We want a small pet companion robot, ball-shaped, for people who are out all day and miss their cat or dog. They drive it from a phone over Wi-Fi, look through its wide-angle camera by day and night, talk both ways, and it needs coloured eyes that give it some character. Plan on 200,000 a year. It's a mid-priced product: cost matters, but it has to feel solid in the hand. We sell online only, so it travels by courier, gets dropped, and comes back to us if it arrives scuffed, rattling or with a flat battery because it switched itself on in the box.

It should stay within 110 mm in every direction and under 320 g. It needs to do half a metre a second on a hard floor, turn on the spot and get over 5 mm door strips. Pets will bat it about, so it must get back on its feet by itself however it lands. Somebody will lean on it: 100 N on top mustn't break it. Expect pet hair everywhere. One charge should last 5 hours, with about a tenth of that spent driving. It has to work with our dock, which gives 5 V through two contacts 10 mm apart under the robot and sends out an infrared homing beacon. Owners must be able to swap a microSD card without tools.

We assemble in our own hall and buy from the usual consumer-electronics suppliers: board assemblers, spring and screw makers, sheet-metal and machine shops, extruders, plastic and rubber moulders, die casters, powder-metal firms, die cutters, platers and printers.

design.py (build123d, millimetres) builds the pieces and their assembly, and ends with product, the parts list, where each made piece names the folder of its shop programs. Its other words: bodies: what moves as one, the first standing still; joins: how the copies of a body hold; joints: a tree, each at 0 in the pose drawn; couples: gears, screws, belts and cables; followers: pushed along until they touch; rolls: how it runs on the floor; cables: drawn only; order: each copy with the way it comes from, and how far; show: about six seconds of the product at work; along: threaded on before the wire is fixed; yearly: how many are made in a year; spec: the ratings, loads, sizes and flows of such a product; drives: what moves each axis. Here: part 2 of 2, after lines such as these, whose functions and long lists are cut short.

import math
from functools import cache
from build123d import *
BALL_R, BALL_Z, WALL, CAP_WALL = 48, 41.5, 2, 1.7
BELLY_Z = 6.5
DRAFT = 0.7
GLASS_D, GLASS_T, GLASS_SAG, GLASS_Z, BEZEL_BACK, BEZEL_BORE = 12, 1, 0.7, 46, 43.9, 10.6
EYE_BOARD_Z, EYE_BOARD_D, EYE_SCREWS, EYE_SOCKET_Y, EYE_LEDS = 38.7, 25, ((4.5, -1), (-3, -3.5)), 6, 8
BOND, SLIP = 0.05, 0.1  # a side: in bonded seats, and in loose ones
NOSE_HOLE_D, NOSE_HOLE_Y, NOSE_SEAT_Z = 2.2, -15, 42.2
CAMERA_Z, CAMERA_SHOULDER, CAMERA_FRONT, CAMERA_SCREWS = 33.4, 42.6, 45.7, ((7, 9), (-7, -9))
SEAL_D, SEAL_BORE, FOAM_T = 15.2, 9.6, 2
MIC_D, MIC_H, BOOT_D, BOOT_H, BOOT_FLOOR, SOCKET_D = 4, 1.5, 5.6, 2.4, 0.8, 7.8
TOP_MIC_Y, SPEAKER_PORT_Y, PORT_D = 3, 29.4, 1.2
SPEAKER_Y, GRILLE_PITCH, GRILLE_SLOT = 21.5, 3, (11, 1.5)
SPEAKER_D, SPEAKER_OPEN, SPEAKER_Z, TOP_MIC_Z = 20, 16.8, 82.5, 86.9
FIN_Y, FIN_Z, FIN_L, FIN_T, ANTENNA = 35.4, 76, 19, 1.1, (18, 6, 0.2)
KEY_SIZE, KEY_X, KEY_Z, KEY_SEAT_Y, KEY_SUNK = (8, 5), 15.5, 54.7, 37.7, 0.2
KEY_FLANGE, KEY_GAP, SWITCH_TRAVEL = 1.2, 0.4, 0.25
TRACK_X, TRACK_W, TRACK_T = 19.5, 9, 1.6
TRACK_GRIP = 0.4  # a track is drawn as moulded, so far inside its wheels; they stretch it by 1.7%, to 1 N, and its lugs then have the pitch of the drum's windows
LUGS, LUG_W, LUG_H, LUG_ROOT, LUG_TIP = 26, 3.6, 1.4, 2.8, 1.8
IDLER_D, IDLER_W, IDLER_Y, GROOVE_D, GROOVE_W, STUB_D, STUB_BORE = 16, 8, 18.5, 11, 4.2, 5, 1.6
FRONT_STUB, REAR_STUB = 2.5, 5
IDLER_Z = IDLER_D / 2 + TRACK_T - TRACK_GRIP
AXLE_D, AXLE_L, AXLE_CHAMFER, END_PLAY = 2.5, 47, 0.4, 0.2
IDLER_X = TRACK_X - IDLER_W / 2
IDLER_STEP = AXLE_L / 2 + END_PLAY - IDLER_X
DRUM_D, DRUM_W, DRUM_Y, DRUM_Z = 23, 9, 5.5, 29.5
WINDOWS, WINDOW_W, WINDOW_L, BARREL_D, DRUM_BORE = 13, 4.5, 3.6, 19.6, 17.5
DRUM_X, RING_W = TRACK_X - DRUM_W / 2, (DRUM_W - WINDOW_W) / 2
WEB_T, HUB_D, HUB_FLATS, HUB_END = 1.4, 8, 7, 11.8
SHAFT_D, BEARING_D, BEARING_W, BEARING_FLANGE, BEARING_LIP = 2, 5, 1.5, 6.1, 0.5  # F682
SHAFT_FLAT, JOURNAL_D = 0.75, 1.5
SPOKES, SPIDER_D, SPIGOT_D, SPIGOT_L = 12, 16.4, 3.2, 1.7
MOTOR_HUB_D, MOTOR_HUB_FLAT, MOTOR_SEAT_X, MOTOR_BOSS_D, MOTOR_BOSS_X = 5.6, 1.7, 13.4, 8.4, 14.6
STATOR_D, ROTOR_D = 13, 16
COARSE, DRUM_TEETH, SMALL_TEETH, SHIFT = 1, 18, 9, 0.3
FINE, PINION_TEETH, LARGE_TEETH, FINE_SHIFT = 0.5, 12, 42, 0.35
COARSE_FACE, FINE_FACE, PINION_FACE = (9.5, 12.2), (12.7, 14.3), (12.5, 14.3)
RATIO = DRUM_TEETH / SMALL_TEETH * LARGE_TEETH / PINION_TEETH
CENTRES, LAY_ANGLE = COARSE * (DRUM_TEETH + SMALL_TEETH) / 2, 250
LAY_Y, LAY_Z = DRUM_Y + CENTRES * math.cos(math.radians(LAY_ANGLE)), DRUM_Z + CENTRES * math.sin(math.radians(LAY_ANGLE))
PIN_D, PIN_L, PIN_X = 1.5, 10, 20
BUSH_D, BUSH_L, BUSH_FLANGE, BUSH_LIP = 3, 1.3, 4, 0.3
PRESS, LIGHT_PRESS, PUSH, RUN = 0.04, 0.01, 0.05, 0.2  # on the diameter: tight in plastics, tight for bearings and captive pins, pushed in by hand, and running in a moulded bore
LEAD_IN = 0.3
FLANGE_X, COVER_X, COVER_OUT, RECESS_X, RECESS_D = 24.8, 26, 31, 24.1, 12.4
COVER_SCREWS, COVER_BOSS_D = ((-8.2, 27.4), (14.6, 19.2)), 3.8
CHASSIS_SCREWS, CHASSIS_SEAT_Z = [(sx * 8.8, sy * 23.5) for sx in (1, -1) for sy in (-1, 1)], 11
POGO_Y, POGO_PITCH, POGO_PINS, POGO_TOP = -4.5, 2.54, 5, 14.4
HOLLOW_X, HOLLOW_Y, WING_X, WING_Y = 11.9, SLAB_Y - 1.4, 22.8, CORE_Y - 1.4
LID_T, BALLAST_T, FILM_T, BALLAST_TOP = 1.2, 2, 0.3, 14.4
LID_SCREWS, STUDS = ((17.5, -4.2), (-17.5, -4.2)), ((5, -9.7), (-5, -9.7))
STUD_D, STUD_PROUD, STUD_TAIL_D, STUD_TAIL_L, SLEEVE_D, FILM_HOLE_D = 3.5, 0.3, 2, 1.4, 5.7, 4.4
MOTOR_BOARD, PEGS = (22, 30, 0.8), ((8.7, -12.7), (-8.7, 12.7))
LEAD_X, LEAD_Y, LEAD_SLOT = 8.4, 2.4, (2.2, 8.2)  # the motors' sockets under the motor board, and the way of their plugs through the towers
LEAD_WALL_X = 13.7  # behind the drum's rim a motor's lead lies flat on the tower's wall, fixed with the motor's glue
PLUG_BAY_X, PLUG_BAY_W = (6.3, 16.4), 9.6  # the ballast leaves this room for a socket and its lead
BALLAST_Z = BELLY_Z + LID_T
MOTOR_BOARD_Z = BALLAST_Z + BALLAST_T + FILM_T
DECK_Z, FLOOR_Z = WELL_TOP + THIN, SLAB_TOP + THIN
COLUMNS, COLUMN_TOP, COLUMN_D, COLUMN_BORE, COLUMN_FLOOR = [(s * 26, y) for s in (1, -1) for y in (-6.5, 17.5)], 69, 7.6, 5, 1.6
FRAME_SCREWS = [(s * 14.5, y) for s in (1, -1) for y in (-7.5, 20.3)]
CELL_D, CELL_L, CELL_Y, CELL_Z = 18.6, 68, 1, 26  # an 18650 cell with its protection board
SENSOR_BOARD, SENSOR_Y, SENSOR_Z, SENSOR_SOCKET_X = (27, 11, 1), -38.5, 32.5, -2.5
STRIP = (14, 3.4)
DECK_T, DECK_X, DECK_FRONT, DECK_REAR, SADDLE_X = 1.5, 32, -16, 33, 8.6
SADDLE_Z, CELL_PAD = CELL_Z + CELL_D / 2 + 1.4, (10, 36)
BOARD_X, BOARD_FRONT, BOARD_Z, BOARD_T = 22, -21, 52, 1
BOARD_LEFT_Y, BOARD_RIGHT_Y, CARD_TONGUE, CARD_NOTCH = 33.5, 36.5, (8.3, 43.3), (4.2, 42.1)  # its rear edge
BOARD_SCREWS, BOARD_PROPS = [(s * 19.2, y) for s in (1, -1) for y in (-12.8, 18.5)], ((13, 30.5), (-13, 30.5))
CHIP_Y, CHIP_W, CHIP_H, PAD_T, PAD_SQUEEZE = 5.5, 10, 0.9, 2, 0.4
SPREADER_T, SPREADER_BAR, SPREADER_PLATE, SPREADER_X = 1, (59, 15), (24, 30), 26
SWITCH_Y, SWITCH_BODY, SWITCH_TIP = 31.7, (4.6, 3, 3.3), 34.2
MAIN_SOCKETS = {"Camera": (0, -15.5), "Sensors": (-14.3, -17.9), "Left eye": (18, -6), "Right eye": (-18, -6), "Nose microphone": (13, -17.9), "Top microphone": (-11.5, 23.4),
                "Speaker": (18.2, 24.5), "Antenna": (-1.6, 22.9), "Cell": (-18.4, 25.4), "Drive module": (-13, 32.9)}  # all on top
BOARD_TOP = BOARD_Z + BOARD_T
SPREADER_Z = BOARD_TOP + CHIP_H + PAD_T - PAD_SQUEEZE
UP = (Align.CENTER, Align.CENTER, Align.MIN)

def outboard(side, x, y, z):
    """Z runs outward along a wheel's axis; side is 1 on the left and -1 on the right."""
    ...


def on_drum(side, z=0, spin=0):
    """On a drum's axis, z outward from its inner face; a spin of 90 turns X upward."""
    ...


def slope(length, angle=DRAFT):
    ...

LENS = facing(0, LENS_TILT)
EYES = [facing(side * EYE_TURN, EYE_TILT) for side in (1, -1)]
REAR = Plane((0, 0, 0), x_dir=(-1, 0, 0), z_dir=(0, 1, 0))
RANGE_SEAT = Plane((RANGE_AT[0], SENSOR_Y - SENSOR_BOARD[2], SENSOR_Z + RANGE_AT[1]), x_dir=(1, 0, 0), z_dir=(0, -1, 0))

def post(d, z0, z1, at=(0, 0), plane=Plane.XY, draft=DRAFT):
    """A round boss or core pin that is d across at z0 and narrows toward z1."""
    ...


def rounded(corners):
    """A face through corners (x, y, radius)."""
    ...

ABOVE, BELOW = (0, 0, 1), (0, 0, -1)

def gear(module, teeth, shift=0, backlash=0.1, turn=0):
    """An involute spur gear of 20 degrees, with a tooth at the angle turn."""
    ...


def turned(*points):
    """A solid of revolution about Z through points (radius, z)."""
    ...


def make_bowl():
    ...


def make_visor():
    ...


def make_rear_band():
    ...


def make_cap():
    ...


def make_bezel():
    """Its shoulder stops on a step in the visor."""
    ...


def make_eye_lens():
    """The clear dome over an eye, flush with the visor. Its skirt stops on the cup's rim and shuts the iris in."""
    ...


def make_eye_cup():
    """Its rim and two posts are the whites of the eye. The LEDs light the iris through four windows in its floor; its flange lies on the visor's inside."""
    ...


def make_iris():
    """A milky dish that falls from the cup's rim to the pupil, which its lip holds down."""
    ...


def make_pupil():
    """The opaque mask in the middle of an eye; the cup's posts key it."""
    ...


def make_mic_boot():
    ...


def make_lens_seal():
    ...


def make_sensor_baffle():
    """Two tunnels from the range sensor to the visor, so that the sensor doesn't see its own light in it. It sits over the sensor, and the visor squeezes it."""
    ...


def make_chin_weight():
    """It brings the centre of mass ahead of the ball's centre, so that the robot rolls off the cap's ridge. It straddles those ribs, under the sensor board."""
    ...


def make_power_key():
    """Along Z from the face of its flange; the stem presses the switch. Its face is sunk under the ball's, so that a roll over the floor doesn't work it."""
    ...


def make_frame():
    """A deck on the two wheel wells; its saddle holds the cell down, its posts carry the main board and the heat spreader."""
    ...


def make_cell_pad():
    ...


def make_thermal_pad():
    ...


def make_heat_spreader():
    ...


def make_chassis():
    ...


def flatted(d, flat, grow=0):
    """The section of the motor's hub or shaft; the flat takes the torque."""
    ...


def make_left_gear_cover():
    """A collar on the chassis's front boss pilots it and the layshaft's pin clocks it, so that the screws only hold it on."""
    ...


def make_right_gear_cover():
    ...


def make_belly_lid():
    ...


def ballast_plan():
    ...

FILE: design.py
def ballast_blocks():
    """They rise into the towers, beside the lid's screw bosses."""
    with BuildSketch() as blocks:
        with Locations((0, -1.6)):
            Rectangle(2 * WING_X, 2 * WING_Y, align=(Align.CENTER, Align.MIN))
        Rectangle(2 * PLUG_BAY_X[1], 4 * MOTOR_BOARD[1], mode=Mode.SUBTRACT)
        with GridLocations(2 * WING_X, 0, 2, 1):
            Rectangle(5.9, 2 * WING_Y)
        fillet([v for v in blocks.vertices() if abs(abs(v.X) - WING_X + 2.95) < 0.01 and abs(v.Y) < 2], 0.5)
        add(ballast_plan(), mode=Mode.INTERSECT)
    return blocks.sketch


def make_ballast():
    """A weight under the insulator, in no circuit. It lies low, so that the ball rolls back onto its tracks."""
    with BuildPart() as ballast:
        extrude(ballast_plan(), amount=BALLAST_T)
        extrude(ballast_blocks(), amount=BALLAST_TOP - BALLAST_Z)
        with Locations(*LID_SCREWS):
            Cylinder(1, 10, mode=Mode.SUBTRACT)
        with Locations(*STUDS):
            Cylinder(SLEEVE_D / 2 + SLIP, 10, mode=Mode.SUBTRACT)
    return ballast.part


def insulator_corners():
    (x, y), low, high = [size / 2 for size in MOTOR_BOARD[:2]], LEAD_Y - PLUG_BAY_W / 2, LEAD_Y + PLUG_BAY_W / 2
    half = [(x, -y, 1), (x, low, 1), (PLUG_BAY_X[0], low, 0.8), (PLUG_BAY_X[0], high, 0.8), (x, high, 1), (x, y, 1)]
    return half + [(-x, y, r) for x, y, r in reversed(half)]


def make_insulator():
    with BuildPart() as film:
        extrude(rounded(insulator_corners()), amount=FILM_T)
        with Locations(*STUDS):
            Cylinder(FILM_HOLE_D / 2, 2, mode=Mode.SUBTRACT)
    return film.part


def stud_profile():
    """Along Z from its shoulder, which lies under the motor board; the tail is soldered in."""
    r, tail, face = STUD_D / 2, STUD_TAIL_D / 2, BELLY_Z - STUD_PROUD - MOTOR_BOARD_Z
    return [(0, face), (r - LEAD_IN, face), (r, face + LEAD_IN), (r, 0), (tail, 0), (tail, STUD_TAIL_L - 0.25), (tail - 0.2, STUD_TAIL_L), (0, STUD_TAIL_L)]


def make_charging_stud():
    with BuildPart() as stud:
        add(turned(*stud_profile()))
    return stud.part


def hub_section(grow):
    with BuildSketch() as section:
        Circle((HUB_D + grow) / 2)
        Rectangle(HUB_FLATS + grow, 2 * HUB_D, mode=Mode.INTERSECT)
    return section.sketch


@cache
def make_drum():
    """The track's lugs enter its windows; the motor lies inside it."""
    land, barrel = DRUM_W - RING_W, BARREL_D / 2
    with BuildPart() as drum:
        with BuildSketch(Plane.XY.offset(land)):
            Circle(DRUM_D / 2)
            Circle(barrel - 0.5, mode=Mode.SUBTRACT)
            with PolarLocations(barrel, WINDOWS):
                Rectangle(5, WINDOW_L - 0.1, mode=Mode.SUBTRACT)
        extrude(amount=-WINDOW_W, taper=1)
        add([post(BARREL_D + 0.2, land, 0, draft=1), post(DRUM_D, land, DRUM_W, draft=1.5)])
        with BuildSketch(Plane.XY.offset(DRUM_W)):
            add(hub_section(0.1))
        extrude(amount=HUB_END - DRUM_W, taper=1)
        add(post(DRUM_BORE + 0.2, 0, DRUM_W - WEB_T, draft=1.5), mode=Mode.SUBTRACT)
        fillet(drum.edges().filter_by(GeomType.CIRCLE).filter_by_position(Axis.Z, DRUM_W - WEB_T - 0.01, DRUM_W - WEB_T + 0.01), 0.5)
        add(post(BEARING_D - LIGHT_PRESS, 0, HUB_END + 1, draft=0), mode=Mode.SUBTRACT)
    return drum.part


def make_drum_ring():
    """It closes the drum's windows on the inner side."""
    bore, rim = (BARREL_D + 0.2) / 2 - slope(WINDOW_W, 1) + 0.04, DRUM_D / 2 - slope(WINDOW_W, 1)
    with BuildPart() as ring:
        add(turned((bore + slope(RING_W, 1), 0), (rim - 0.35, 0), (rim - 0.05, 0.3), (rim, RING_W), (bore, RING_W)))
    return ring.part


def make_drum_gear():
    """Tight on the hub's flats; the cluster's large wheel keeps it from walking off."""
    with BuildPart() as wheel:
        extrude(Plane.XY.offset(COARSE_FACE[0]) * gear(COARSE, DRUM_TEETH, -SHIFT), amount=COARSE_FACE[1] - COARSE_FACE[0])
        add(post(HUB_D + 4, COARSE_FACE[0], DRUM_W))
        extrude(hub_section(0.02), amount=20, mode=Mode.SUBTRACT)
    return wheel.part


def make_cluster_gear():
    start = RECESS_X - DRUM_X + END_PLAY
    with BuildPart() as cluster:
        extrude(Plane.XY.offset(start) * gear(COARSE, SMALL_TEETH, SHIFT), amount=FINE_FACE[0] - start)
        extrude(Plane.XY.offset(FINE_FACE[0]) * gear(FINE, LARGE_TEETH, -FINE_SHIFT, 0.15, 180 / LARGE_TEETH), amount=FINE_FACE[1] - FINE_FACE[0])
        add(post(PIN_D + RUN, 0, 20, draft=0), mode=Mode.SUBTRACT)
    return cluster.part


def make_pinion():
    with BuildPart() as pinion:
        extrude(Plane.XY.offset(PINION_FACE[0]) * gear(FINE, PINION_TEETH, FINE_SHIFT), amount=PINION_FACE[1] - PINION_FACE[0])
        extrude(flatted(SHAFT_D, SHAFT_FLAT, -1.5 * PRESS), amount=20, mode=Mode.SUBTRACT)
    return pinion.part


def idler(stub):
    """A spool whose groove lets the track's lugs pass; it runs dry on its axle, whose end the step in its bore stops. Along Z from its inner face."""
    r, rim, mid, floor, hub, bore = IDLER_D / 2, (IDLER_W - GROOVE_W) / 2, IDLER_W / 2, GROOVE_D / 2, STUB_D / 2, (AXLE_D + RUN) / 2
    half = [(hub - 0.1, mid - 0.7), (floor - 1.4, mid - 0.7), (floor - 1.3, 0.8), (r - 1.5, 0.8), (r - 1.4, 0), (r - 0.2, 0), (r, 0.2), (r, rim), (floor, rim + 0.15)]
    with BuildPart() as spool:
        add(turned((bore + 0.2, 0), (hub - 0.2, 0), *half, *[(x, IDLER_W - z) for x, z in reversed(half[1:])], (hub + 0.05, mid + 0.7), (hub - 0.1, IDLER_W + stub - 0.3),
                   (hub - 0.4, IDLER_W + stub), (STUB_BORE / 2, IDLER_W + stub), (STUB_BORE / 2, IDLER_STEP), (bore, IDLER_STEP), (bore, 0.2)))
    return spool.part


def make_front_idler():
    return idler(FRONT_STUB)


def make_rear_idler():
    return idler(REAR_STUB)


def make_axle():
    """A plain rod, pushed through the chassis and shut in by its two idlers."""
    with BuildPart() as rod:
        Cylinder(AXLE_D / 2, AXLE_L)
        chamfer(rod.edges().filter_by(GeomType.CIRCLE), AXLE_CHAMFER)
    return rod.part


def track_path(grow):
    """The way round the drum and the two idlers; it starts where the track leaves the drum toward the front."""
    wheels = [(Vector(DRUM_Y, DRUM_Z), DRUM_D / 2 + grow), (Vector(-IDLER_Y, IDLER_Z), IDLER_D / 2 + grow), (Vector(IDLER_Y, IDLER_Z), IDLER_D / 2 + grow)]
    runs = list(zip(wheels, wheels[1:] + wheels[:1]))
    normals = [math.atan2((b - a).Y, (b - a).X) - math.acos((ra - rb) / (b - a).length) for (a, ra), (b, rb) in runs]
    on = lambda centre, r, angle: centre + Vector(math.cos(angle), math.sin(angle)) * r
    edges = []
    for (first, second), start, end in zip(runs, normals, normals[1:] + normals[:1]):
        edges += [Edge.make_line(on(*first, start), on(*second, start)), Edge.make_three_point_arc(on(*second, start), on(*second, start + (end - start) % math.tau / 2), on(*second, end))]
    return edges


@cache
def make_track():
    """Its lugs are evenly spaced along its middle, which keeps its length as it bends."""
    half = TRACK_T / 2
    path = track_path(half - TRACK_GRIP)
    length = sum(edge.length for edge in path)
    first = length - (path[-1] @ 1 - Vector(DRUM_Y, DRUM_Z)).get_angle(Vector(1, 0).rotate(Axis.Z, 3 * 360 / WINDOWS)) * math.pi / 180 * (DRUM_D / 2 + half - TRACK_GRIP)
    with BuildPart() as track:
        extrude(Face(Wire(track_path(TRACK_T - TRACK_GRIP))), amount=TRACK_W / 2, both=True)
        fillet(track.edges().filter_by(Axis.Z, reverse=True), 0.9)
        extrude(Face(Wire(track_path(-TRACK_GRIP))), amount=TRACK_W, both=True, mode=Mode.SUBTRACT)
        with BuildSketch():
            for k in range(LUGS):
                along, edges = (first + k * length / LUGS) % length, list(path)
                while along > edges[0].length:
                    along -= edges.pop(0).length
                at, way = edges[0] @ (along / edges[0].length), edges[0] % (along / edges[0].length)
                with Locations(Location(at, math.degrees(math.atan2(way.Y, way.X)))):
                    Polygon((-LUG_ROOT / 2, half - 0.3), (LUG_ROOT / 2, half - 0.3), (LUG_TIP / 2, half + LUG_H), (-LUG_TIP / 2, half + LUG_H), align=None)
        extrude(amount=LUG_W / 2, both=True)
    return track.part


# ---- Boards, bare

def main_board_corners():
    """A tongue carries the card's socket out to the scoop in the rear band."""
    (tongue, tip), (notch, root) = CARD_TONGUE, CARD_NOTCH
    half = lambda side, rear: [(side * x, y, r) for x, y, r in ((BOARD_X, BOARD_FRONT, 1), (BOARD_X, rear, 1), (tongue, rear, 1), (tongue, tip, 0.5), (notch + 1.2, tip, 1), (notch, root, 1))]
    return half(1, BOARD_LEFT_Y) + half(-1, BOARD_RIGHT_Y)[::-1]


def make_main_board():
    with BuildPart() as board:
        extrude(rounded(main_board_corners()), amount=BOARD_T)
        with Locations(*BOARD_SCREWS):
            Cylinder(1, 4, mode=Mode.SUBTRACT)
    return board.part


def make_motor_board():
    with BuildPart() as board:
        with BuildSketch():
            RectangleRounded(*MOTOR_BOARD[:2], 1)
            with Locations(*PEGS):
                Circle(0.8, mode=Mode.SUBTRACT)
            with Locations(*STUDS):
                Circle(STUD_TAIL_D / 2 + SLIP, mode=Mode.SUBTRACT)
        extrude(amount=MOTOR_BOARD[2])
    return board.part


def make_sensor_board():
    with BuildPart() as board:
        with BuildSketch():
            RectangleRounded(*SENSOR_BOARD[:2], 0.5)
        extrude(amount=SENSOR_BOARD[2])
    return board.part


def make_eye_board():
    with BuildPart() as board:
        Cylinder(EYE_BOARD_D / 2, BOARD_T, align=UP)
        with Locations(*EYE_SCREWS):
            Cylinder(0.8, 4, mode=Mode.SUBTRACT)
    return board.part


# ---- Bought parts

def make_motor_base():
    """Spigot and flatted hub slip into the tower's wall, flat upward, and the lead leaves below. The shaft's far end runs in the gear cover's bush."""
    wall = MOTOR_SEAT_X - DRUM_X
    with BuildPart() as base:
        with BuildSketch(Plane.XY.offset(0.3)):
            Circle(SPIDER_D / 2)
            Circle(SPIDER_D / 2 - 0.7, mode=Mode.SUBTRACT)
            with PolarLocations(SPIDER_D / 4, SPOKES):
                Rectangle(SPIDER_D / 2 - 0.6, 0.7)
        extrude(amount=1)
        add([post(MOTOR_HUB_D, 0, 1.3, draft=0), post(4.4, 1.3, 5.3, draft=0)])
        extrude(flatted(MOTOR_HUB_D, MOTOR_HUB_FLAT), amount=wall)
        add(post(SPIGOT_D, wall, wall - SPIGOT_L, draft=0))
        chamfer(base.edges().sort_by(Axis.Z)[0], LEAD_IN)
        add(post(SHAFT_D + 0.06, -4, 6, draft=0), mode=Mode.SUBTRACT)
    return base.part


def make_motor_windings():
    with BuildPart() as stator:
        add([post(STATOR_D, 2.4, 4.4, draft=0), post(STATOR_D - 1.6, 1.5, 5.2, draft=0)])
        Cylinder(2.2, 20, mode=Mode.SUBTRACT)
        with PolarLocations(STATOR_D / 2 - 1, 9):
            Box(4, 0.6, 20, mode=Mode.SUBTRACT)
    return stator.part


def make_motor_rotor():
    """Its shaft comes through to the spigot's face, where an anvil backs it while bearings and pinion are pressed on."""
    tail = MOTOR_SEAT_X - DRUM_X - SPIGOT_L
    r, gap, end, seat = SHAFT_D / 2, STATOR_D / 2 + 0.25, COVER_OUT - DRUM_X - 0.1, DRUM_W - WEB_T - BEARING_LIP
    with BuildPart() as rotor:
        add(turned((0, tail), (r, tail), (r, 5.6), (gap, 5.6), (gap, 1.8), (ROTOR_D / 2, 1.8), (ROTOR_D / 2, 6), (ROTOR_D / 2 - 0.4, 6.4), (1.4, 6.4), (1.4, seat), (r, seat),
                   (r, PINION_FACE[0]), (JOURNAL_D / 2 - 0.01, PINION_FACE[0]), (JOURNAL_D / 2 - 0.01, end - 0.3), (JOURNAL_D / 2 - 0.2, end), (0, end)))
        extrude(Plane.XY.offset(PINION_FACE[0]) * flatted(SHAFT_D, SHAFT_FLAT), amount=PINION_FACE[1] - PINION_FACE[0])
    return rotor.part


def make_bearing_inner_ring():
    with BuildPart() as ring:
        Cylinder(1.45, BEARING_W, align=UP)
        Hole(SHAFT_D / 2)
    return ring.part


def make_bearing_outer_ring():
    with BuildPart() as ring:
        add(turned((1.5, 0), (BEARING_FLANGE / 2, 0), (BEARING_FLANGE / 2, BEARING_LIP), (BEARING_D / 2, BEARING_LIP), (BEARING_D / 2, BEARING_W), (1.5, BEARING_W)))
    return ring.part


def make_bush():
    with BuildPart() as bush:
        Cylinder(BUSH_D / 2, BUSH_L, align=UP)
        chamfer(bush.edges().sort_by(Axis.Z)[-1], 0.2)
        Cylinder(BUSH_FLANGE / 2, BUSH_LIP, align=UP)
        Hole(JOURNAL_D / 2 + 0.01)
    return bush.part


def make_layshaft_pin():
    with BuildPart() as pin:
        Cylinder(PIN_D / 2, PIN_L, align=UP)
        chamfer(pin.edges().filter_by(GeomType.CIRCLE), 0.15)
    return pin.part


def screw(d, length, head):
    """A thread-forming screw with a cross recess; head is the profile from its shank to its top."""
    top = head[-1][1]
    with BuildPart() as fastener:
        add(turned((0, -length), (0.1 * d, -length), (d / 2, 0.8 * d - length), *head, (0, top)))
        with BuildSketch(Plane.XY.offset(top)):
            Rectangle(d, 0.25 * d)
            Rectangle(0.25 * d, d)
        extrude(amount=-0.35 * d, mode=Mode.SUBTRACT)
    return fastener.part


def pan_screw(d, length):
    return screw(d, length, [(d / 2, 0), (0.95 * d, 0), (0.95 * d, 0.48 * d), (0.65 * d, 0.83 * d)])


def make_flat_screw():
    return screw(1.7, 5, [(0.85, -0.95), (1.6, -0.2), (1.6, 0)])


def make_lid_screw():
    return screw(1.7, 8, [(0.85, -0.95), (1.6, -0.2), (1.6, 0)])


def make_cell():
    with BuildPart() as cell:
        Cylinder(CELL_D / 2, CELL_L)
        fillet(cell.edges().filter_by(GeomType.CIRCLE), 0.8)
    return cell.part


def make_camera():
    with BuildPart() as camera:
        with BuildSketch(Plane.XY.offset(CAMERA_Z)):
            RectangleRounded(19, 23, 2)
            with Locations(*CAMERA_SCREWS):
                Circle(1, mode=Mode.SUBTRACT)
        extrude(amount=-1)
        with Locations((0, 0, CAMERA_Z)):
            Box(12, 12, 4.5, align=UP)
        with Locations((0, 8, CAMERA_Z)):  # the coil that swings its infrared-cut filter away at night
            Box(7, 4, 4, align=UP)
        add(turned((0, CAMERA_Z + 4), (5, CAMERA_Z + 4), (5, CAMERA_SHOULDER - 1.5), (7, CAMERA_SHOULDER - 1.5), (7, CAMERA_SHOULDER), (4.5, CAMERA_SHOULDER), (4.5, CAMERA_FRONT),
                   (3.8, CAMERA_FRONT), (3.4, CAMERA_FRONT - 0.4), (2.8, CAMERA_FRONT - 0.4), (2.4, CAMERA_FRONT - 0.7), (0, CAMERA_FRONT - 0.7)))
        with Locations((0, 0, CAMERA_FRONT - 3.5)):
            Sphere(3.5)
        with Locations((0, -2, CAMERA_Z - 2)):  # the socket of its flat cable
            Box(15, 5, 2)
    return camera.part


def make_cover_glass():
    """A dome of even thickness, which doesn't shift the camera's focus."""
    hollow = GLASS_SAG * (BEZEL_BORE / GLASS_D) ** 2
    with BuildPart() as glass:
        with BuildSketch(Plane.XZ):
            with BuildLine():
                Line((0, GLASS_T + GLASS_SAG), (0, hollow))
                TangentArc((0, hollow), (BEZEL_BORE / 2, 0), tangent=(1, 0))
                Polyline((BEZEL_BORE / 2, 0), (GLASS_D / 2, 0), (GLASS_D / 2, GLASS_T))
                TangentArc((0, GLASS_T + GLASS_SAG), (GLASS_D / 2, GLASS_T), tangent=(1, 0))
            make_face()
        revolve(axis=Axis.Z)
    return glass.part


def make_microphone():
    with BuildPart() as capsule:
        Cylinder(MIC_D / 2, MIC_H, align=(Align.CENTER, Align.CENTER, Align.MAX))
    return capsule.part


def make_speaker():
    with BuildPart() as speaker:
        add(turned((SPEAKER_D / 2, 0), (SPEAKER_D / 2, -1), (8.1, -1), (7.7, -2.5), (5, -2.5), (5, -3.6), (4.6, -4), (0, -4), (0, -0.5), (2.2, -0.8), (3.6, -1.4), (7, -0.5), (SPEAKER_OPEN / 2, -0.5), (SPEAKER_OPEN / 2, 0)))
    return speaker.part


def make_antenna():
    with BuildPart() as antenna:
        Box(*ANTENNA, align=(Align.CENTER, Align.MIN, Align.MIN))
    return antenna.part


def make_spring_pins():
    """Drawn at their working height; free, they stand 0.7 higher."""
    with BuildPart() as pins:
        Box(POGO_PITCH * POGO_PINS, 2.5, 1.3, align=UP)
        height = POGO_TOP - MOTOR_BOARD_Z - MOTOR_BOARD[2]
        with GridLocations(POGO_PITCH, 0, POGO_PINS, 1):
            add(turned((0, 1), (0.7, 1), (0.7, height - 0.7), (0.45, height - 0.7), (0.45, height - 0.3), (0.15, height), (0, height)))
    return pins.part


def make_contact_strip():
    with BuildPart() as strip:
        Box(*STRIP, FLOOR_Z - POGO_TOP, align=(Align.CENTER, Align.CENTER, Align.MAX))
        Box(STRIP[0] + 3, STRIP[1] + 3, 1, align=UP)
    return strip.part


def make_video_processor():
    with BuildPart() as chip:
        Box(CHIP_W, CHIP_W, CHIP_H, align=UP)
    return chip.part


def make_switch_body():
    with BuildPart() as body:
        Box(*SWITCH_BODY, align=UP)
        add(post(2.1, 0.4, 3, (0, KEY_Z - BOARD_TOP), REAR, 0), mode=Mode.SUBTRACT)
    return body.part


def make_switch_button():
    with BuildPart() as button:
        add(post(2, 0.4 + SWITCH_TRAVEL, SWITCH_TIP - SWITCH_Y, (0, KEY_Z - BOARD_TOP), REAR, 0))
    return button.part


# ---- Assembly

SIDES = (1, -1)


def bearing_places():
    return [place for side in SIDES for place in (on_drum(side, DRUM_W - WEB_T - BEARING_LIP), on_drum(side, HUB_END + BEARING_LIP) * Rot(180, 0, 0))]


DOWN = Rot(180, 0, 0)
MIC_SEATS = [LENS.location * Pos(0, NOSE_HOLE_Y, NOSE_SEAT_Z), Pos(0, TOP_MIC_Y, TOP_MIC_Z)]

if __name__ == "__main__":
    lens, cup, iris, pupil, eye_board, boot, microphone = make_eye_lens(), make_eye_cup(), make_iris(), make_pupil(), make_eye_board(), make_mic_boot(), make_microphone()
    drum, ring, drum_gear, cluster, pinion, track = make_drum(), make_drum_ring(), make_drum_gear(), make_cluster_gear(), make_pinion(), make_track()
    base, windings, rotor, inner_ring, outer_ring = make_motor_base(), make_motor_windings(), make_motor_rotor(), make_bearing_inner_ring(), make_bearing_outer_ring()
    bush, pin, axle, stud, front_idler, rear_idler = make_bush(), make_layshaft_pin(), make_axle(), make_charging_stud(), make_front_idler(), make_rear_idler()
    long_screw, frame_screw, board_screw, eye_screw, flat_screw, lid_screw = pan_screw(2, 8), pan_screw(2, 6), pan_screw(1.7, 5), pan_screw(1.4, 4), make_flat_screw(), make_lid_screw()
    assembly = Compound(children=[
        Location() * make_bowl(),  # Bowl-1
        Location() * make_visor(),  # Visor-1
        Location() * make_rear_band(),  # Rear band-1
        Location() * make_cap(),  # Cap-1
        LENS.location * make_bezel(),  # Bezel-1
        LENS.offset(GLASS_Z).location * make_cover_glass(),  # Cover glass-1
        LENS.offset(BEZEL_BACK - FOAM_T).location * make_lens_seal(),  # Lens seal-1
        LENS.location * make_camera(),  # Camera-1
        *[eye.location * lens for eye in EYES],  # Eye lens
        *[eye.location * cup for eye in EYES],  # Eye cup
        *[eye.location * iris for eye in EYES],  # Iris
        *[eye.location * pupil for eye in EYES],  # Pupil
        *[eye.offset(EYE_BOARD_Z - BOARD_T).location * eye_board for eye in EYES],  # Eye board
        *[eye.location * Pos(*at, EYE_BOARD_Z - BOARD_T) * DOWN * eye_screw for eye in EYES for at in EYE_SCREWS],  # Eye screw
        *[seat * boot for seat in MIC_SEATS],  # Microphone boot
        *[seat * Pos(0, 0, -BOOT_FLOOR) * microphone for seat in MIC_SEATS],  # Microphone
        Pos(0, SPEAKER_Y, SPEAKER_Z) * make_speaker(),  # Speaker-1
        Pos(0, FIN_Y - FIN_T / 2, FIN_Z) * Rot(90 + DRAFT, 0, 0) * make_antenna(),  # Antenna-1

        REAR.offset(KEY_SEAT_Y).location * Pos(-KEY_X, KEY_Z) * make_power_key(),  # Power key-1
        Pos(0, CELL_Y, CELL_Z) * Rot(90, 0, 0) * make_cell(),  # Battery-1
        Pos(0, (DECK_FRONT + DECK_REAR) / 2, SADDLE_Z - FOAM_T) * make_cell_pad(),  # Battery pad-1
        Pos(0, POGO_Y, FLOOR_Z) * make_contact_strip(),  # Contact strip-1
        Location() * make_chin_weight(),  # Chin weight-1
        Pos(0, SENSOR_Y, SENSOR_Z) * Rot(90, 0, 0) * make_sensor_board(),  # Sensor board-1
        RANGE_SEAT.location * make_sensor_baffle(),  # Sensor baffle-1
        Location() * make_frame(),  # Frame-1
        *[Pos(*at, DECK_Z + DECK_T) * frame_screw for at in FRAME_SCREWS],  # Frame screw
        Pos(0, 0, BOARD_Z) * make_main_board(),  # Main board-1
        Pos(0, CHIP_Y, BOARD_TOP) * make_video_processor(),  # Video processor-1
        Pos(KEY_X, SWITCH_Y, BOARD_TOP) * make_switch_body(),  # Switch body-1
        Pos(KEY_X, SWITCH_Y, BOARD_TOP) * make_switch_button(),  # Switch button-1
        Pos(0, CHIP_Y, SPREADER_Z - PAD_T) * make_thermal_pad(),  # Thermal pad-1
        Pos(0, CHIP_Y, SPREADER_Z) * make_heat_spreader(),  # Heat spreader-1
        *[Pos(*at, BOARD_TOP) * board_screw for at in BOARD_SCREWS],  # Board screw
        *[Pos(side * SPREADER_X, CHIP_Y, SPREADER_Z + SPREADER_T) * board_screw for side in SIDES],  # Board screw
        *[LENS.location * Pos(*at, CAMERA_Z - 1) * DOWN * board_screw for at in CAMERA_SCREWS],  # Board screw
        *[Pos(*at, COLUMN_TOP - COLUMN_FLOOR) * DOWN * long_screw for at in COLUMNS],  # Body screw
        *[Pos(*at, CHASSIS_SEAT_Z) * DOWN * long_screw for at in CHASSIS_SCREWS],  # Body screw
        Location() * make_chassis(),  # Chassis-1
        Location() * make_left_gear_cover(),  # Left gear cover-1
        Location() * make_right_gear_cover(),  # Right gear cover-1
        *[outboard(side, COVER_OUT, *at).location * flat_screw for side in SIDES for at in COVER_SCREWS],  # Cover screw
        Location() * make_belly_lid(),  # Belly lid-1
        *[Pos(*at, BELLY_Z) * DOWN * lid_screw for at in LID_SCREWS],  # Lid screw
        *[Pos(*at, MOTOR_BOARD_Z) * stud for at in STUDS],  # Charging stud
        Pos(0, 0, BALLAST_Z) * make_ballast(),  # Ballast-1
        Pos(0, 0, MOTOR_BOARD_Z - FILM_T) * make_insulator(),  # Insulator-1
        Pos(0, 0, MOTOR_BOARD_Z) * make_motor_board(),  # Motor board-1
        Pos(0, POGO_Y, MOTOR_BOARD_Z + MOTOR_BOARD[2]) * make_spring_pins(),  # Spring pins-1
        *[on_drum(side) * drum for side in SIDES],  # Drum
        *[on_drum(side) * ring for side in SIDES],  # Drum ring
        *[on_drum(side) * drum_gear for side in SIDES],  # Drum gear
        *[on_drum(side, 0, 90) * base for side in SIDES],  # Motor base
        *[on_drum(side, 0, 90) * windings for side in SIDES],  # Motor windings
        *[on_drum(side, 0, LAY_ANGLE) * rotor for side in SIDES],  # Motor rotor
        *[on_drum(side, 0, LAY_ANGLE) * pinion for side in SIDES],  # Pinion
        *[place * inner_ring for place in bearing_places()],  # Bearing inner ring
        *[place * outer_ring for place in bearing_places()],  # Bearing outer ring
        *[on_drum(side, COVER_OUT - BUSH_L - DRUM_X) * bush for side in SIDES],  # Bush
        *[outboard(side, PIN_X, LAY_Y, LAY_Z).location * pin for side in SIDES],  # Layshaft pin
        *[outboard(side, DRUM_X, LAY_Y, LAY_Z).location * Rot(0, 0, side * (LAY_ANGLE - 180)) * cluster for side in SIDES],  # Cluster gear
        *[outboard(1, 0, y, IDLER_Z).location * axle for y in (-IDLER_Y, IDLER_Y)],  # Axle
        *[outboard(side, IDLER_X, -IDLER_Y, IDLER_Z).location * front_idler for side in SIDES],  # Front idler
        *[outboard(side, IDLER_X, IDLER_Y, IDLER_Z).location * rear_idler for side in SIDES],  # Rear idler
        *[Plane.YZ.offset(side * TRACK_X).location * track for side in SIDES],  # Track
    ])


def copies(name, *numbers):
    return [f"{name}-{n}" for n in numbers]


def made(name, material, finish, **more):
    return {name: {"folder": name.lower().replace(" ", "_"), "material": material, "finish": finish, **more}}


def bought(name, sold_as, material, finish, grams, **more):
    return {name: {"bought": sold_as, "material": material, "finish": finish, "grams": grams, **more}}


def flat_thread(length):
    return [{"male": True, "d": 1.7, "pitch": -0.765, "from": [0, 0, -0.95], "to": [0, 0, -length]}]


def put(parts, way=None, travel=None, **more):
    step = {"put": parts if isinstance(parts, list) else [parts], **more}
    return {**step, "from": list(way), "travel": travel} if way else step


def spot(plane, *point):
    return [round(v, 2) for v in plane.from_local_coords(point)]


def headings(points):
    return [(Vector(*points[min(k + 1, len(points) - 1)]) - Vector(*points[max(k - 1, 0)])).normalized() for k in range(len(points))]


def cable(d, finish, *points):
    """A lead on the body through these points; it runs straight in at both ends."""
    return {"d": d, "finish": finish, "through": [["body", list(point), list(way)] for point, way in zip(points, headings(points))]}


def cores(pitch, d, finishes, across, *points, ribbon=False):
    """The cores of a lead, side by side. They lie along across at its last point, and in a ribbon at all its points."""
    sideways, side = [], Vector(across)
    for way in reversed(headings(points)):
        side = side if ribbon else (side - way * side.dot(way)).normalized()
        sideways.insert(0, side)
    return [cable(d, finish, *[tuple(Vector(*point) + side * pitch * (k - (len(finishes) - 1) / 2)) for point, side in zip(points, sideways)]) for k, finish in enumerate(finishes)]


def plug(name, dx=0, dy=0, dz=4.2):
    """Where a lead enters that socket of the main board."""
    x, y = MAIN_SOCKETS[name]
    return x + dx, y + dy, BOARD_TOP + dz


FLAT, PAIR = "amber plastic", ("red pvc", "black pvc")
SIGNALS = ("yellow pvc", "green pvc", "blue pvc", "white pvc", "orange pvc", "purple pvc")
VOLTS, MOTOR_KV, MOTOR_OHMS, RATED_AMPS, LIMIT_AMPS, EFFICIENCY = 3.7, 1600, 5, 0.45, 0.6, 0.85
MOTOR = f"brushless outer-rotor motor 1302, {MOTOR_KV} KV, {MOTOR_OHMS} ohm, {VOLTS} V {RATED_AMPS} A, with Hall sensors, eight-wire lead and plug"
DRUM_NM_PER_AMP = 60 / math.tau / MOTOR_KV * RATIO * EFFICIENCY
BEARING = "flanged ball bearing F682 2 x 5 x 1.5"
SWITCH = "side-push tactile switch 4.6 x 3 x 3.3, surface mount, 1.6 N"
HANDS = (("left", 1, 1), ("right", 2, -1))  # name, number of the copy, side
X, Y, Z, LOOK = (1, 0, 0), (0, 1, 0), (0, 0, 1), tuple(LENS.z_dir)
BACK = tuple(-LENS.z_dir)


def drive_steps(hand, n, side):
    out, inward = (side, 0, 0), (-side, 0, 0)
    bearing = lambda k: [f"Bearing outer ring-{k}", f"Bearing inner ring-{k}"]
    return [
        put([f"Motor base-{n}", f"Motor windings-{n}", f"Motor rotor-{n}"], out, 22),
        {"group": f"{hand} drum", "steps": [
            put(f"Drum-{n}"), put(bearing(2 * n - 1), inward, 12), put(bearing(2 * n), out, 5), put(f"Drum ring-{n}", inward, 5), put(f"Drum gear-{n}", out, 6)]},
        put(f"@{hand} drum", out, 22), put(f"Pinion-{n}", out, 6), put(f"Layshaft pin-{n}", out, 14), put(f"Cluster gear-{n}", out, 10),
        put(copies("Front idler", n) + copies("Rear idler", n), out, 20),
        put(f"Track-{n}", in_place="wound"),  # the endless track is stretched on from the side
        {"group": f"{hand} cover", "steps": [put(f"{hand.title()} gear cover-1"), put(f"Bush-{n}", inward, 4)]},
        put(f"@{hand} cover", out, 8), put(copies("Cover screw", 2 * n - 1, 2 * n), out, 8)]


def eye_steps(n, eye):
    out, inward = tuple(eye.z_dir), tuple(-eye.z_dir)
    return [{"group": f"eye {n}", "steps": [put(f"Eye cup-{n}"), put(f"Eye board-{n}", inward, 5), put(copies("Eye screw", 2 * n - 1, 2 * n), inward, 6)]},
            put(f"@eye {n}", path=[list(eye.z_dir * -1.6), list(LENS.z_dir * -45)]), put(f"Pupil-{n}", out, 8), put(f"Iris-{n}", out, 8), put(f"Eye lens-{n}", out, 5)]


def mic_steps(n, way):
    return [{"group": f"microphone {n}", "steps": [put(f"Microphone boot-{n}"), put(f"Microphone-{n}", way, 4)]}, put(f"@microphone {n}", way, 6)]


# Rails. The protected cell gives 3.7 V, 0.65 A on average and 2.4 A at most, through a 3 A fuse to the charger, which measures it and switches it onto VSYS.
# The key or the dock turns VSYS on, and it stays on through a reset; the processor turns it off, and the key held for 15 s restarts it.
# VDOCK, 5 V and 1.5 A: from the studs through a fuse, a reverse guard, a spring pin and one core to the charger, which feeds VSYS first and the cell with the rest.
# VSYS: the amplifier, the converters, and 1.2 A at most through a 1.5 A fuse, one core, the contact strip and a spring pin (each 2 A) to the motor board.
# 3.3 V, 0.6 A, buck: radio, card, camera, sensor board, microphones' bias. 0.8 V and 1.8 V, bucks: processor and its memory. 4.5 V, 0.2 A, boost: eyes.
# Each motor (0.45 A, limited to 0.6 A) and its Hall sensors: eight wires to its driver on the motor board, whose controller stops both at a lost link or stall.
# Camera and the coil of its filter: flat cable to the video processor and a bridge. Eyes, sensor board and microphones: leads to the video processor.
# Speaker: amplifier, which the processor holds to 0.5 W. Antenna: coaxial lead to the radio module.
# Every plug of the body is mated from above. The face's leads reach with the face 15 ahead of its place, the cap's with the cap 45 above it; their slack lies in loops.
CABLES = [
    *cores(1.2, 0.9, ("black pvc", "yellow pvc", "red pvc"), Y, (-2, CELL_Y + CELL_L / 2, CELL_Z + 5), (-3.5, 37, 32.5), (-7, 39, 35), (-13, 38.5, 39), (-21.5, 35.5, 42.5), (-27, 33, 45),
           (-30, 29.5, 50.5), (-28.5, 27, 53.5), plug("Cell", -6, 0, 0.9), plug("Cell", -2.6, 0, 0.9)),
    *cores(1.2, 0.8, (*PAIR, *SIGNALS[:3]), X, (0, POGO_Y + 3.2, FLOOR_Z + 0.7), (0, 10, 15.7), (0, 31, 15.7), (0, 35.3, 16.6), (0, 39.2, 20.2), (-1.4, 41.4, 26.6), (-5.4, 42, 36), (-11.5, 42.3, 46.4),
           plug("Drive module", 0, 8.3, -2), plug("Drive module", 0, 6.6, 0), plug("Drive module", 0, 4.6, 0.9), plug("Drive module", 0, 2.6, 0.9), ribbon=True),
    *cores(0.5, 0.3, [FLAT] * 24, X, spot(LENS, 0, 0.5, CAMERA_Z - 2), spot(LENS, 0, 10, CAMERA_Z - 3), (0, -23, 70.5), (0, -18.5, 72.5), (0, -16.5, 68), (0, -24, 59), (0, -24, 55.5),
           plug("Camera", 0, -6.3, 1), plug("Camera", 0, -4.3, 1), ribbon=True),
    *cores(1, 0.7, (*PAIR, *SIGNALS[:4]), X, *[(SENSOR_SOCKET_X, SENSOR_Y + 1.5, SENSOR_Z + up) for up in (2.9, 4.5)], (-3.5, -34.5, 42), (-7.5, -27.5, 41), (-12, -24, 44), (-13.5, -23, 50),
           plug("Sensors", 0, -6.6, 8), plug("Sensors", 0, -3.1, 10.5), plug("Sensors", dz=7), plug("Sensors"), ribbon=True),
    *[core for side, eye, name in zip(SIDES, EYES, ("Left eye", "Right eye")) for core in
      cores(1, 0.6, ("red pvc", "green pvc", "black pvc"), X, spot(eye, 0, EYE_SOCKET_Y + 2.6, EYE_BOARD_Z - 2.6), spot(eye, 0, 14, EYE_BOARD_Z - 3.5), (side * 15.5, -19, 73), (side * 17, -9, 76),
            (side * 18, -4, 70), plug(name, dz=9), plug(name))],
    *cores(0.7, 0.6, PAIR, X, spot(LENS, 0, NOSE_HOLE_Y, NOSE_SEAT_Z - BOOT_FLOOR - MIC_H), (1.5, -41, 41), (6.5, -35.5, 39), (12, -27, 42), (14, -23.5, 50.5), (14, -24.5, 60.5),
           plug("Nose microphone", 0.5, -3.1, 10.5), plug("Nose microphone", dz=8), plug("Nose microphone")),
    *cores(0.7, 0.6, PAIR, X, (0, TOP_MIC_Y, TOP_MIC_Z - BOOT_FLOOR - MIC_H), (0, TOP_MIC_Y, 81), (-1, -1, 78), (-4, -14, 81), (-11, -18, 72), (-14, -7, 66), (-13, 6, 67), (-12, 19, 68),
           plug("Top microphone", dz=9), plug("Top microphone")),
    *cores(1, 0.7, PAIR, X, (6.5, SPEAKER_Y, SPEAKER_Z - 2.5), (7, 20, 78), (7, 16, 75), (6, 8, 73), (3, -7, 71), (8, -11, 68), (13, -6, 66), (15, 8, 67), (18, 20, 67),
           plug("Speaker", dz=9), plug("Speaker")),
    cable(0.8, "black pvc", (6, FIN_Y - 1.2, FIN_Z + 1), (6, 33, 72), (5, 27, 66), (5, 12, 63), (4, -2, 62), (-2, -6, 62), (-8, 1, 61), (-7, 12, 61), (-4, 18, 61),
          plug("Antenna", -0.4, -1.9, 6), plug("Antenna", dz=1.3)),
    *[core for side in SIDES for core in cores(0.8, 0.5, (*SIGNALS[:3], *PAIR, *SIGNALS[3:]), (0, -side, 0), *[(side * x, y, z) for x, y, z in (
        (DRUM_X + 0.3, DRUM_Y, DRUM_Z - 5), (14.2, DRUM_Y - 0.1, 23.1), (LEAD_WALL_X, DRUM_Y - 0.6, 21), (14.1, LEAD_Y + 1.2, 18.3), (15.5, LEAD_Y, 14.5), (15.8, LEAD_Y, 11.2),
        (14.6, LEAD_Y, 9.2), (12.7, LEAD_Y, 8.6), (LEAD_X + 1.5, LEAD_Y, 9.1))], ribbon=True)],
]

product = {
    "name": "Spherical pet companion robot",
    "yearly": 200000,
    "pieces": {
        **made("Bowl", "PC-ABS", "white plastic"),
        **made("Visor", "PC", "gloss black plastic"),  # a tint that passes infrared
        **made("Rear band", "PC-ABS", "gloss black plastic"),
        **made("Cap", "PC-ABS", "white plastic"),
        **made("Bezel", "ABS", "#26262a plastic"),
        **made("Eye lens", "PC", "#101418 clear"),
        **made("Eye cup", "PC", "white plastic"),
        **made("Iris", "PC", "#2a8cff plastic"),
        **made("Pupil", "ABS", "#000000 plastic"),
        **made("Microphone boot", "silicone", "black rubber"),
        **made("Lens seal", "foam", "black foam"),
        **made("Sensor baffle", "rubber EPDM", "black rubber"),
        **made("Power key", "ABS", "black plastic"),
        **made("Frame", "ABS", "black plastic"),
        **made("Battery pad", "foam", "dark grey foam"),
        **made("Thermal pad", "silicone", "light blue rubber"),
        **made("Heat spreader", "aluminium 1050-H14", "aluminium"),
        **made("Chassis", "PC-ABS", "white plastic"),
        **made("Left gear cover", "PC-ABS", "white plastic"),
        **made("Right gear cover", "PC-ABS", "white plastic"),
        **made("Belly lid", "PC-ABS", "white plastic"),
        **made("Ballast", "sintered steel", "zinc steel"),
        **made("Chin weight", "zinc", "zinc steel"),
        **made("Insulator", "PET", "black plastic"),
        **made("Charging stud", "brass C260", "gold"),
        **made("Drum", "zinc", "nickel"),
        **made("Drum ring", "zinc", "nickel"),
        **made("Drum gear", "acetal (POM)", "white plastic"),
        **made("Cluster gear", "PA6", "#ece6d2 plastic"),
        **made("Pinion", "acetal (POM)", "white plastic"),
        **made("Front idler", "acetal (POM)", "black plastic"),
        **made("Rear idler", "acetal (POM)", "black plastic"),
        **made("Axle", "stainless steel 304", "stainless steel"),
        **made("Track", "silicone", "black rubber"),
        **made("Main board", "FR4", "green"),
        **made("Motor board", "FR4", "green"),
        **made("Sensor board", "FR4", "black"),
        **made("Eye board", "FR4", "white"),
        **bought("Motor base", MOTOR, "aluminium", "aluminium", 0.7),
        **bought("Motor windings", MOTOR, "copper on silicon steel", "black", 3),
        **bought("Motor rotor", MOTOR, "steel and magnets", "steel", 3.5),
        **bought("Bearing inner ring", BEARING, "bearing steel", "steel", 0.05),
        **bought("Bearing outer ring", BEARING, "bearing steel", "steel", 0.14),
        **bought("Bush", "flanged sintered bronze bush 1.5 x 3 x 1.3", "sintered bronze", "bronze", 0.05),
        **bought("Battery", "lithium-ion cell 18650, 3.7 V 3350 mAh, with protection board, thermistor and three-wire lead", "lithium-ion cell", "light blue plastic", 50),
        **bought("Camera", "camera module 2K, 137 degree lens, with switched infrared-cut filter, 3.3 V 0.3 W", "glass, plastic and board", "black plastic", 6),
        **bought("Cover glass", "domed cover glass 12 x 1.7, coated", "glass", "#2a2238 clear", 0.3),
        **bought("Microphone", "miniature electret microphone 4 x 1.5 with lead and plug, -42 dB", "aluminium", "black", 0.1),
        **bought("Speaker", "micro speaker 20 x 4 with lead and plug, 8 ohm, 0.5 W", "zinc steel", "zinc steel", 2.5),
        **bought("Antenna", "flexible Wi-Fi antenna 18 x 6, 2.4 and 5 GHz, self-adhesive", "polyimide", "black plastic", 0.2),
        **bought("Spring pins", "spring-pin connector, 5 pins at 2.54, 2 A", "brass", "copper", 0.3),
        **bought("Contact strip", "target connector for spring pins, 5 pads at 2.54, 2 A, with five-wire lead and plug", "PBT and brass", "black plastic", 0.4),
        **bought("Video processor", "video processor QFN-88 10 x 10 with 128 MB of DDR2 in the package, 0.8 V 0.6 W", "epoxy", "black plastic", 0.25),
        **bought("Switch body", SWITCH, "pa6", "black plastic", 0.1),
        **bought("Switch button", SWITCH, "pom", "grey plastic", 0.01),
        **bought("Cover screw", "countersunk thread-forming screw 1.7 x 5", "steel", "zinc steel", 0.09, threads=flat_thread(5)),
        **bought("Lid screw", "countersunk thread-forming screw 1.7 x 8", "steel", "zinc steel", 0.14, threads=flat_thread(8)),
        "Body screw": {"bought": "TAPPING 2x8"},
        "Frame screw": {"bought": "TAPPING 2x6"},
        "Board screw": {"bought": "TAPPING 1.7x5"},
        "Eye screw": {"bought": "TAPPING 1.4x4"},
        "Layshaft pin": {"bought": "ISO2338 1.5x10"},
    },
    "bodies": {
        "body": ["Bowl-1"],
        **{f"{hand} drum": [f"Drum-{n}", f"Drum ring-{n}", f"Drum gear-{n}", *copies("Bearing outer ring", 2 * n - 1, 2 * n)] for hand, n, side in HANDS},
        **{f"{hand} rotor": [f"Motor rotor-{n}", f"Pinion-{n}", *copies("Bearing inner ring", 2 * n - 1, 2 * n)] for hand, n, side in HANDS},
        **{f"{hand} cluster": [f"Cluster gear-{n}"] for hand, n, side in HANDS},
        **{f"{hand} {end} idler": [f"{end.title()} idler-{n}"] for hand, n, side in HANDS for end in ("front", "rear")},
        "key": ["Power key-1"],
        "switch": ["Switch button-1"],
    },
    "joins": [
        ["Bezel-1", "Visor-1", "glue"], ["Cover glass-1", "Bezel-1", "glue"], ["Lens seal-1", "Bezel-1", "glue"], ["Sensor baffle-1", "Sensor board-1", "glue"],
        ["Microphone boot-1", "Visor-1", "press"], ["Microphone boot-2", "Cap-1", "press"], ["Speaker-1", "Cap-1", "glue"], ["Antenna-1", "Cap-1", "glue"],
        ["Battery pad-1", "Frame-1", "glue"], ["Contact strip-1", "Bowl-1", "glue"], ["Sensor board-1", "Bowl-1", "glue"], ["Chin weight-1", "Bowl-1", "glue"],
        ["Video processor-1", "Main board-1", "solder"], ["Switch body-1", "Main board-1", "solder"],
        ["Thermal pad-1", "Heat spreader-1", "glue"],  # it clings by its own tack, and the spreader's screws squeeze it
        ["Spring pins-1", "Motor board-1", "solder"], ["Insulator-1", "Ballast-1", "glue"],
        *[join for hand, n, side in HANDS for join in (
            [f"Eye cup-{n}", "Visor-1", "glue"], [f"Eye lens-{n}", "Visor-1", "glue"], [f"Microphone-{n}", f"Microphone boot-{n}", "press"],
            [f"Charging stud-{n}", "Motor board-1", "solder"], [f"Layshaft pin-{n}", "Chassis-1", "press"], [f"Bush-{n}", f"{hand.title()} gear cover-1", "press"],
            [f"Motor base-{n}", "Chassis-1", "glue"],  # the flat takes the torque; the glue fills the play, and sets with the cover on, in line with its bush
            [f"Pinion-{n}", f"Motor rotor-{n}", "press"], [f"Drum ring-{n}", f"Drum-{n}", "glue"], [f"Drum gear-{n}", f"Drum-{n}", "press"],
            *[[f"Bearing outer ring-{k}", f"Drum-{n}", "press"] for k in (2 * n - 1, 2 * n)],
            *[[f"Bearing inner ring-{k}", f"Motor rotor-{n}", "press"] for k in (2 * n - 1, 2 * n)])],  # a push fit, between the rotor's shoulder and the pinion
    ],
    "joints": [
        *[{"name": f"{hand} {name}", "type": "hinge", "on": "body", "moves": f"{hand} {name}", "at": [side * x, y, z], "axis": X}
          for hand, n, side in HANDS for name, x, y, z in (("drum", DRUM_X + HUB_END - 2, DRUM_Y, DRUM_Z), ("rotor", TRACK_X, DRUM_Y, DRUM_Z), ("cluster", COVER_X + 1, LAY_Y, LAY_Z),
                                                           ("front idler", TRACK_X, -IDLER_Y, IDLER_Z), ("rear idler", TRACK_X, IDLER_Y, IDLER_Z))],
        {"name": "key", "type": "slide", "on": "body", "moves": "key", "at": [KEY_X, KEY_SEAT_Y, KEY_Z], "axis": [0, -1, 0], "range": [0, KEY_GAP + SWITCH_TRAVEL]},
        {"name": "switch", "type": "slide", "on": "body", "moves": "switch", "at": [KEY_X, SWITCH_TIP, KEY_Z], "axis": [0, -1, 0], "range": [0, SWITCH_TRAVEL]},
    ],
    "followers": [{"joint": "switch", "between": ["Switch button-1", "Power key-1"], "toward": -1}],
    "couples": [couple for hand, n, side in HANDS for couple in (
        {"follows": f"{hand} cluster", "drive": f"{hand} drum", "ratio": -DRUM_TEETH / SMALL_TEETH, "between": [f"Cluster gear-{n}", f"Drum gear-{n}"]},
        {"follows": f"{hand} rotor", "drive": f"{hand} cluster", "ratio": -LARGE_TEETH / PINION_TEETH, "between": [f"Pinion-{n}", f"Cluster gear-{n}"]},
        *[{"follows": f"{hand} {end} idler", "drive": f"{hand} drum", "between": [f"{end.title()} idler-{n}", f"Drum-{n}"], "belt": f"Track-{n}"} for end in ("front", "rear")])],
    # 2800 degrees a second are 0.6 m/s, which the motors reach at up to 0.29 A. A track pulls 1.3 N rated and 1.7 N at the limit; a turn on the spot on tile takes 1.1 N
    "drives": [{"joint": f"{hand} drum", "by": [f"Motor base-{n}", f"Motor rotor-{n}"], "speed": 2800,
                "rated": round(RATED_AMPS * DRUM_NM_PER_AMP, 4), "peak": round(LIMIT_AMPS * DRUM_NM_PER_AMP, 4)} for hand, n, side in HANDS],
    "cables": CABLES,
    "order": [
        put("Bowl-1"), put("Contact strip-1", Z, 60), put("Chin weight-1", Z, 35),
        {"group": "sensors", "steps": [put("Sensor board-1"), put("Sensor baffle-1", (0, -1, 0), 8)]}, put("@sensors", Z, 30), put("Battery-1", Z, 60),
        {"group": "frame", "steps": [put("Frame-1"), put("Battery pad-1", BELOW, 5)]},
        put("@frame", Z, 40), put(copies("Frame screw", 1, 2, 3, 4), Z, 30),
        {"group": "rear band", "steps": [put("Rear band-1"), put("Power key-1", (0, -1, 0), 12)]},
        put("@rear band", Z, 35),
        {"group": "main board", "steps": [put("Main board-1"), put("Video processor-1", Z, 5), put(["Switch body-1", "Switch button-1"], Z, 5)]},
        put("@main board", path=[[0, -9, 0], [0, 0, 25]]), put(copies("Board screw", 1, 2, 3, 4), Z, 25),
        {"group": "spreader", "steps": [put("Heat spreader-1"), put("Thermal pad-1", BELOW, 5)]},
        put("@spreader", Z, 20), put(copies("Board screw", 5, 6), Z, 20),
        {"group": "face", "steps": [
            put("Visor-1"), put("Bezel-1", LOOK, 8), put("Cover glass-1", LOOK, 5), *eye_steps(1, EYES[0]), *eye_steps(2, EYES[1]), *mic_steps(1, BACK),
            put("Lens seal-1", BACK, 50), put("Camera-1", BACK, 50), put(copies("Board screw", 7, 8), BACK, 40)]},
        put("@face", path=[[0, 0, 2.5], [0, -50, 0]]),
        {"group": "cap", "steps": [put("Cap-1"), *mic_steps(2, BELOW), put("Speaker-1", BELOW, 25), put("Antenna-1", BELOW, 25)]},
        put("@cap", Z, 45), put(copies("Body screw", 1, 2, 3, 4), BELOW, 75),
        {"group": "drive module", "steps": [
            put("Chassis-1"), put(copies("Axle", 1, 2), X, 45), *[step for hand in HANDS for step in drive_steps(*hand)],
            {"group": "motor board", "steps": [put("Motor board-1"), put("Spring pins-1", Z, 5), put(copies("Charging stud", 1, 2), BELOW, 5)]},
            put("@motor board", BELOW, 12),  # the motors are plugged in under it, in the open belly
            {"group": "ballast", "steps": [put("Ballast-1"), put("Insulator-1", Z, 10)]}, put("@ballast", BELOW, 12),
            put("Belly lid-1", BELOW, 8), put(copies("Lid screw", 1, 2), BELOW, 12)]},
        put("@drive module", BELOW, 45), put(copies("Body screw", 5, 6, 7, 8), BELOW, 16),
    ],
    "rolls": {"along": [0, -1, 0], "wheels": [[f"{hand} {end} idler", f"{end.title()} idler-{n}"] for hand, n, side in HANDS for end in ("front", "rear")], "driven_by": "left rear idler"},
    "show": [
        {"move": {"key": KEY_GAP + SWITCH_TRAVEL}, "seconds": 0.3}, {"move": {"key": 0}, "light": True, "seconds": 0.3},
        {"move": {"left drum": 540, "right drum": 540}, "seconds": 2},
        {"move": {"left drum": -360, "right drum": -360}, "seconds": 2.2},
        {"move": {"left drum": 0, "right drum": 0}, "seconds": 1.2},
    ],
    # Watts: processor and memory 0.75, radio 0.5, camera 0.3, eyes 0.25, sensors and motor board 0.15, converters' loss 0.3, and the motors' 1.3 for a tenth of the time
    "spec": {
        "size": [96, 96, 90], "grams": 285, "volts": VOLTS, "watts": 2.4, "run_hours": 5,
        "loads": [{"on": "Cap-1", "newtons": 100, "way": BELOW, "at": [0, 0, BALL_Z + BALL_R]}],  # a hand leans on it
    },
}
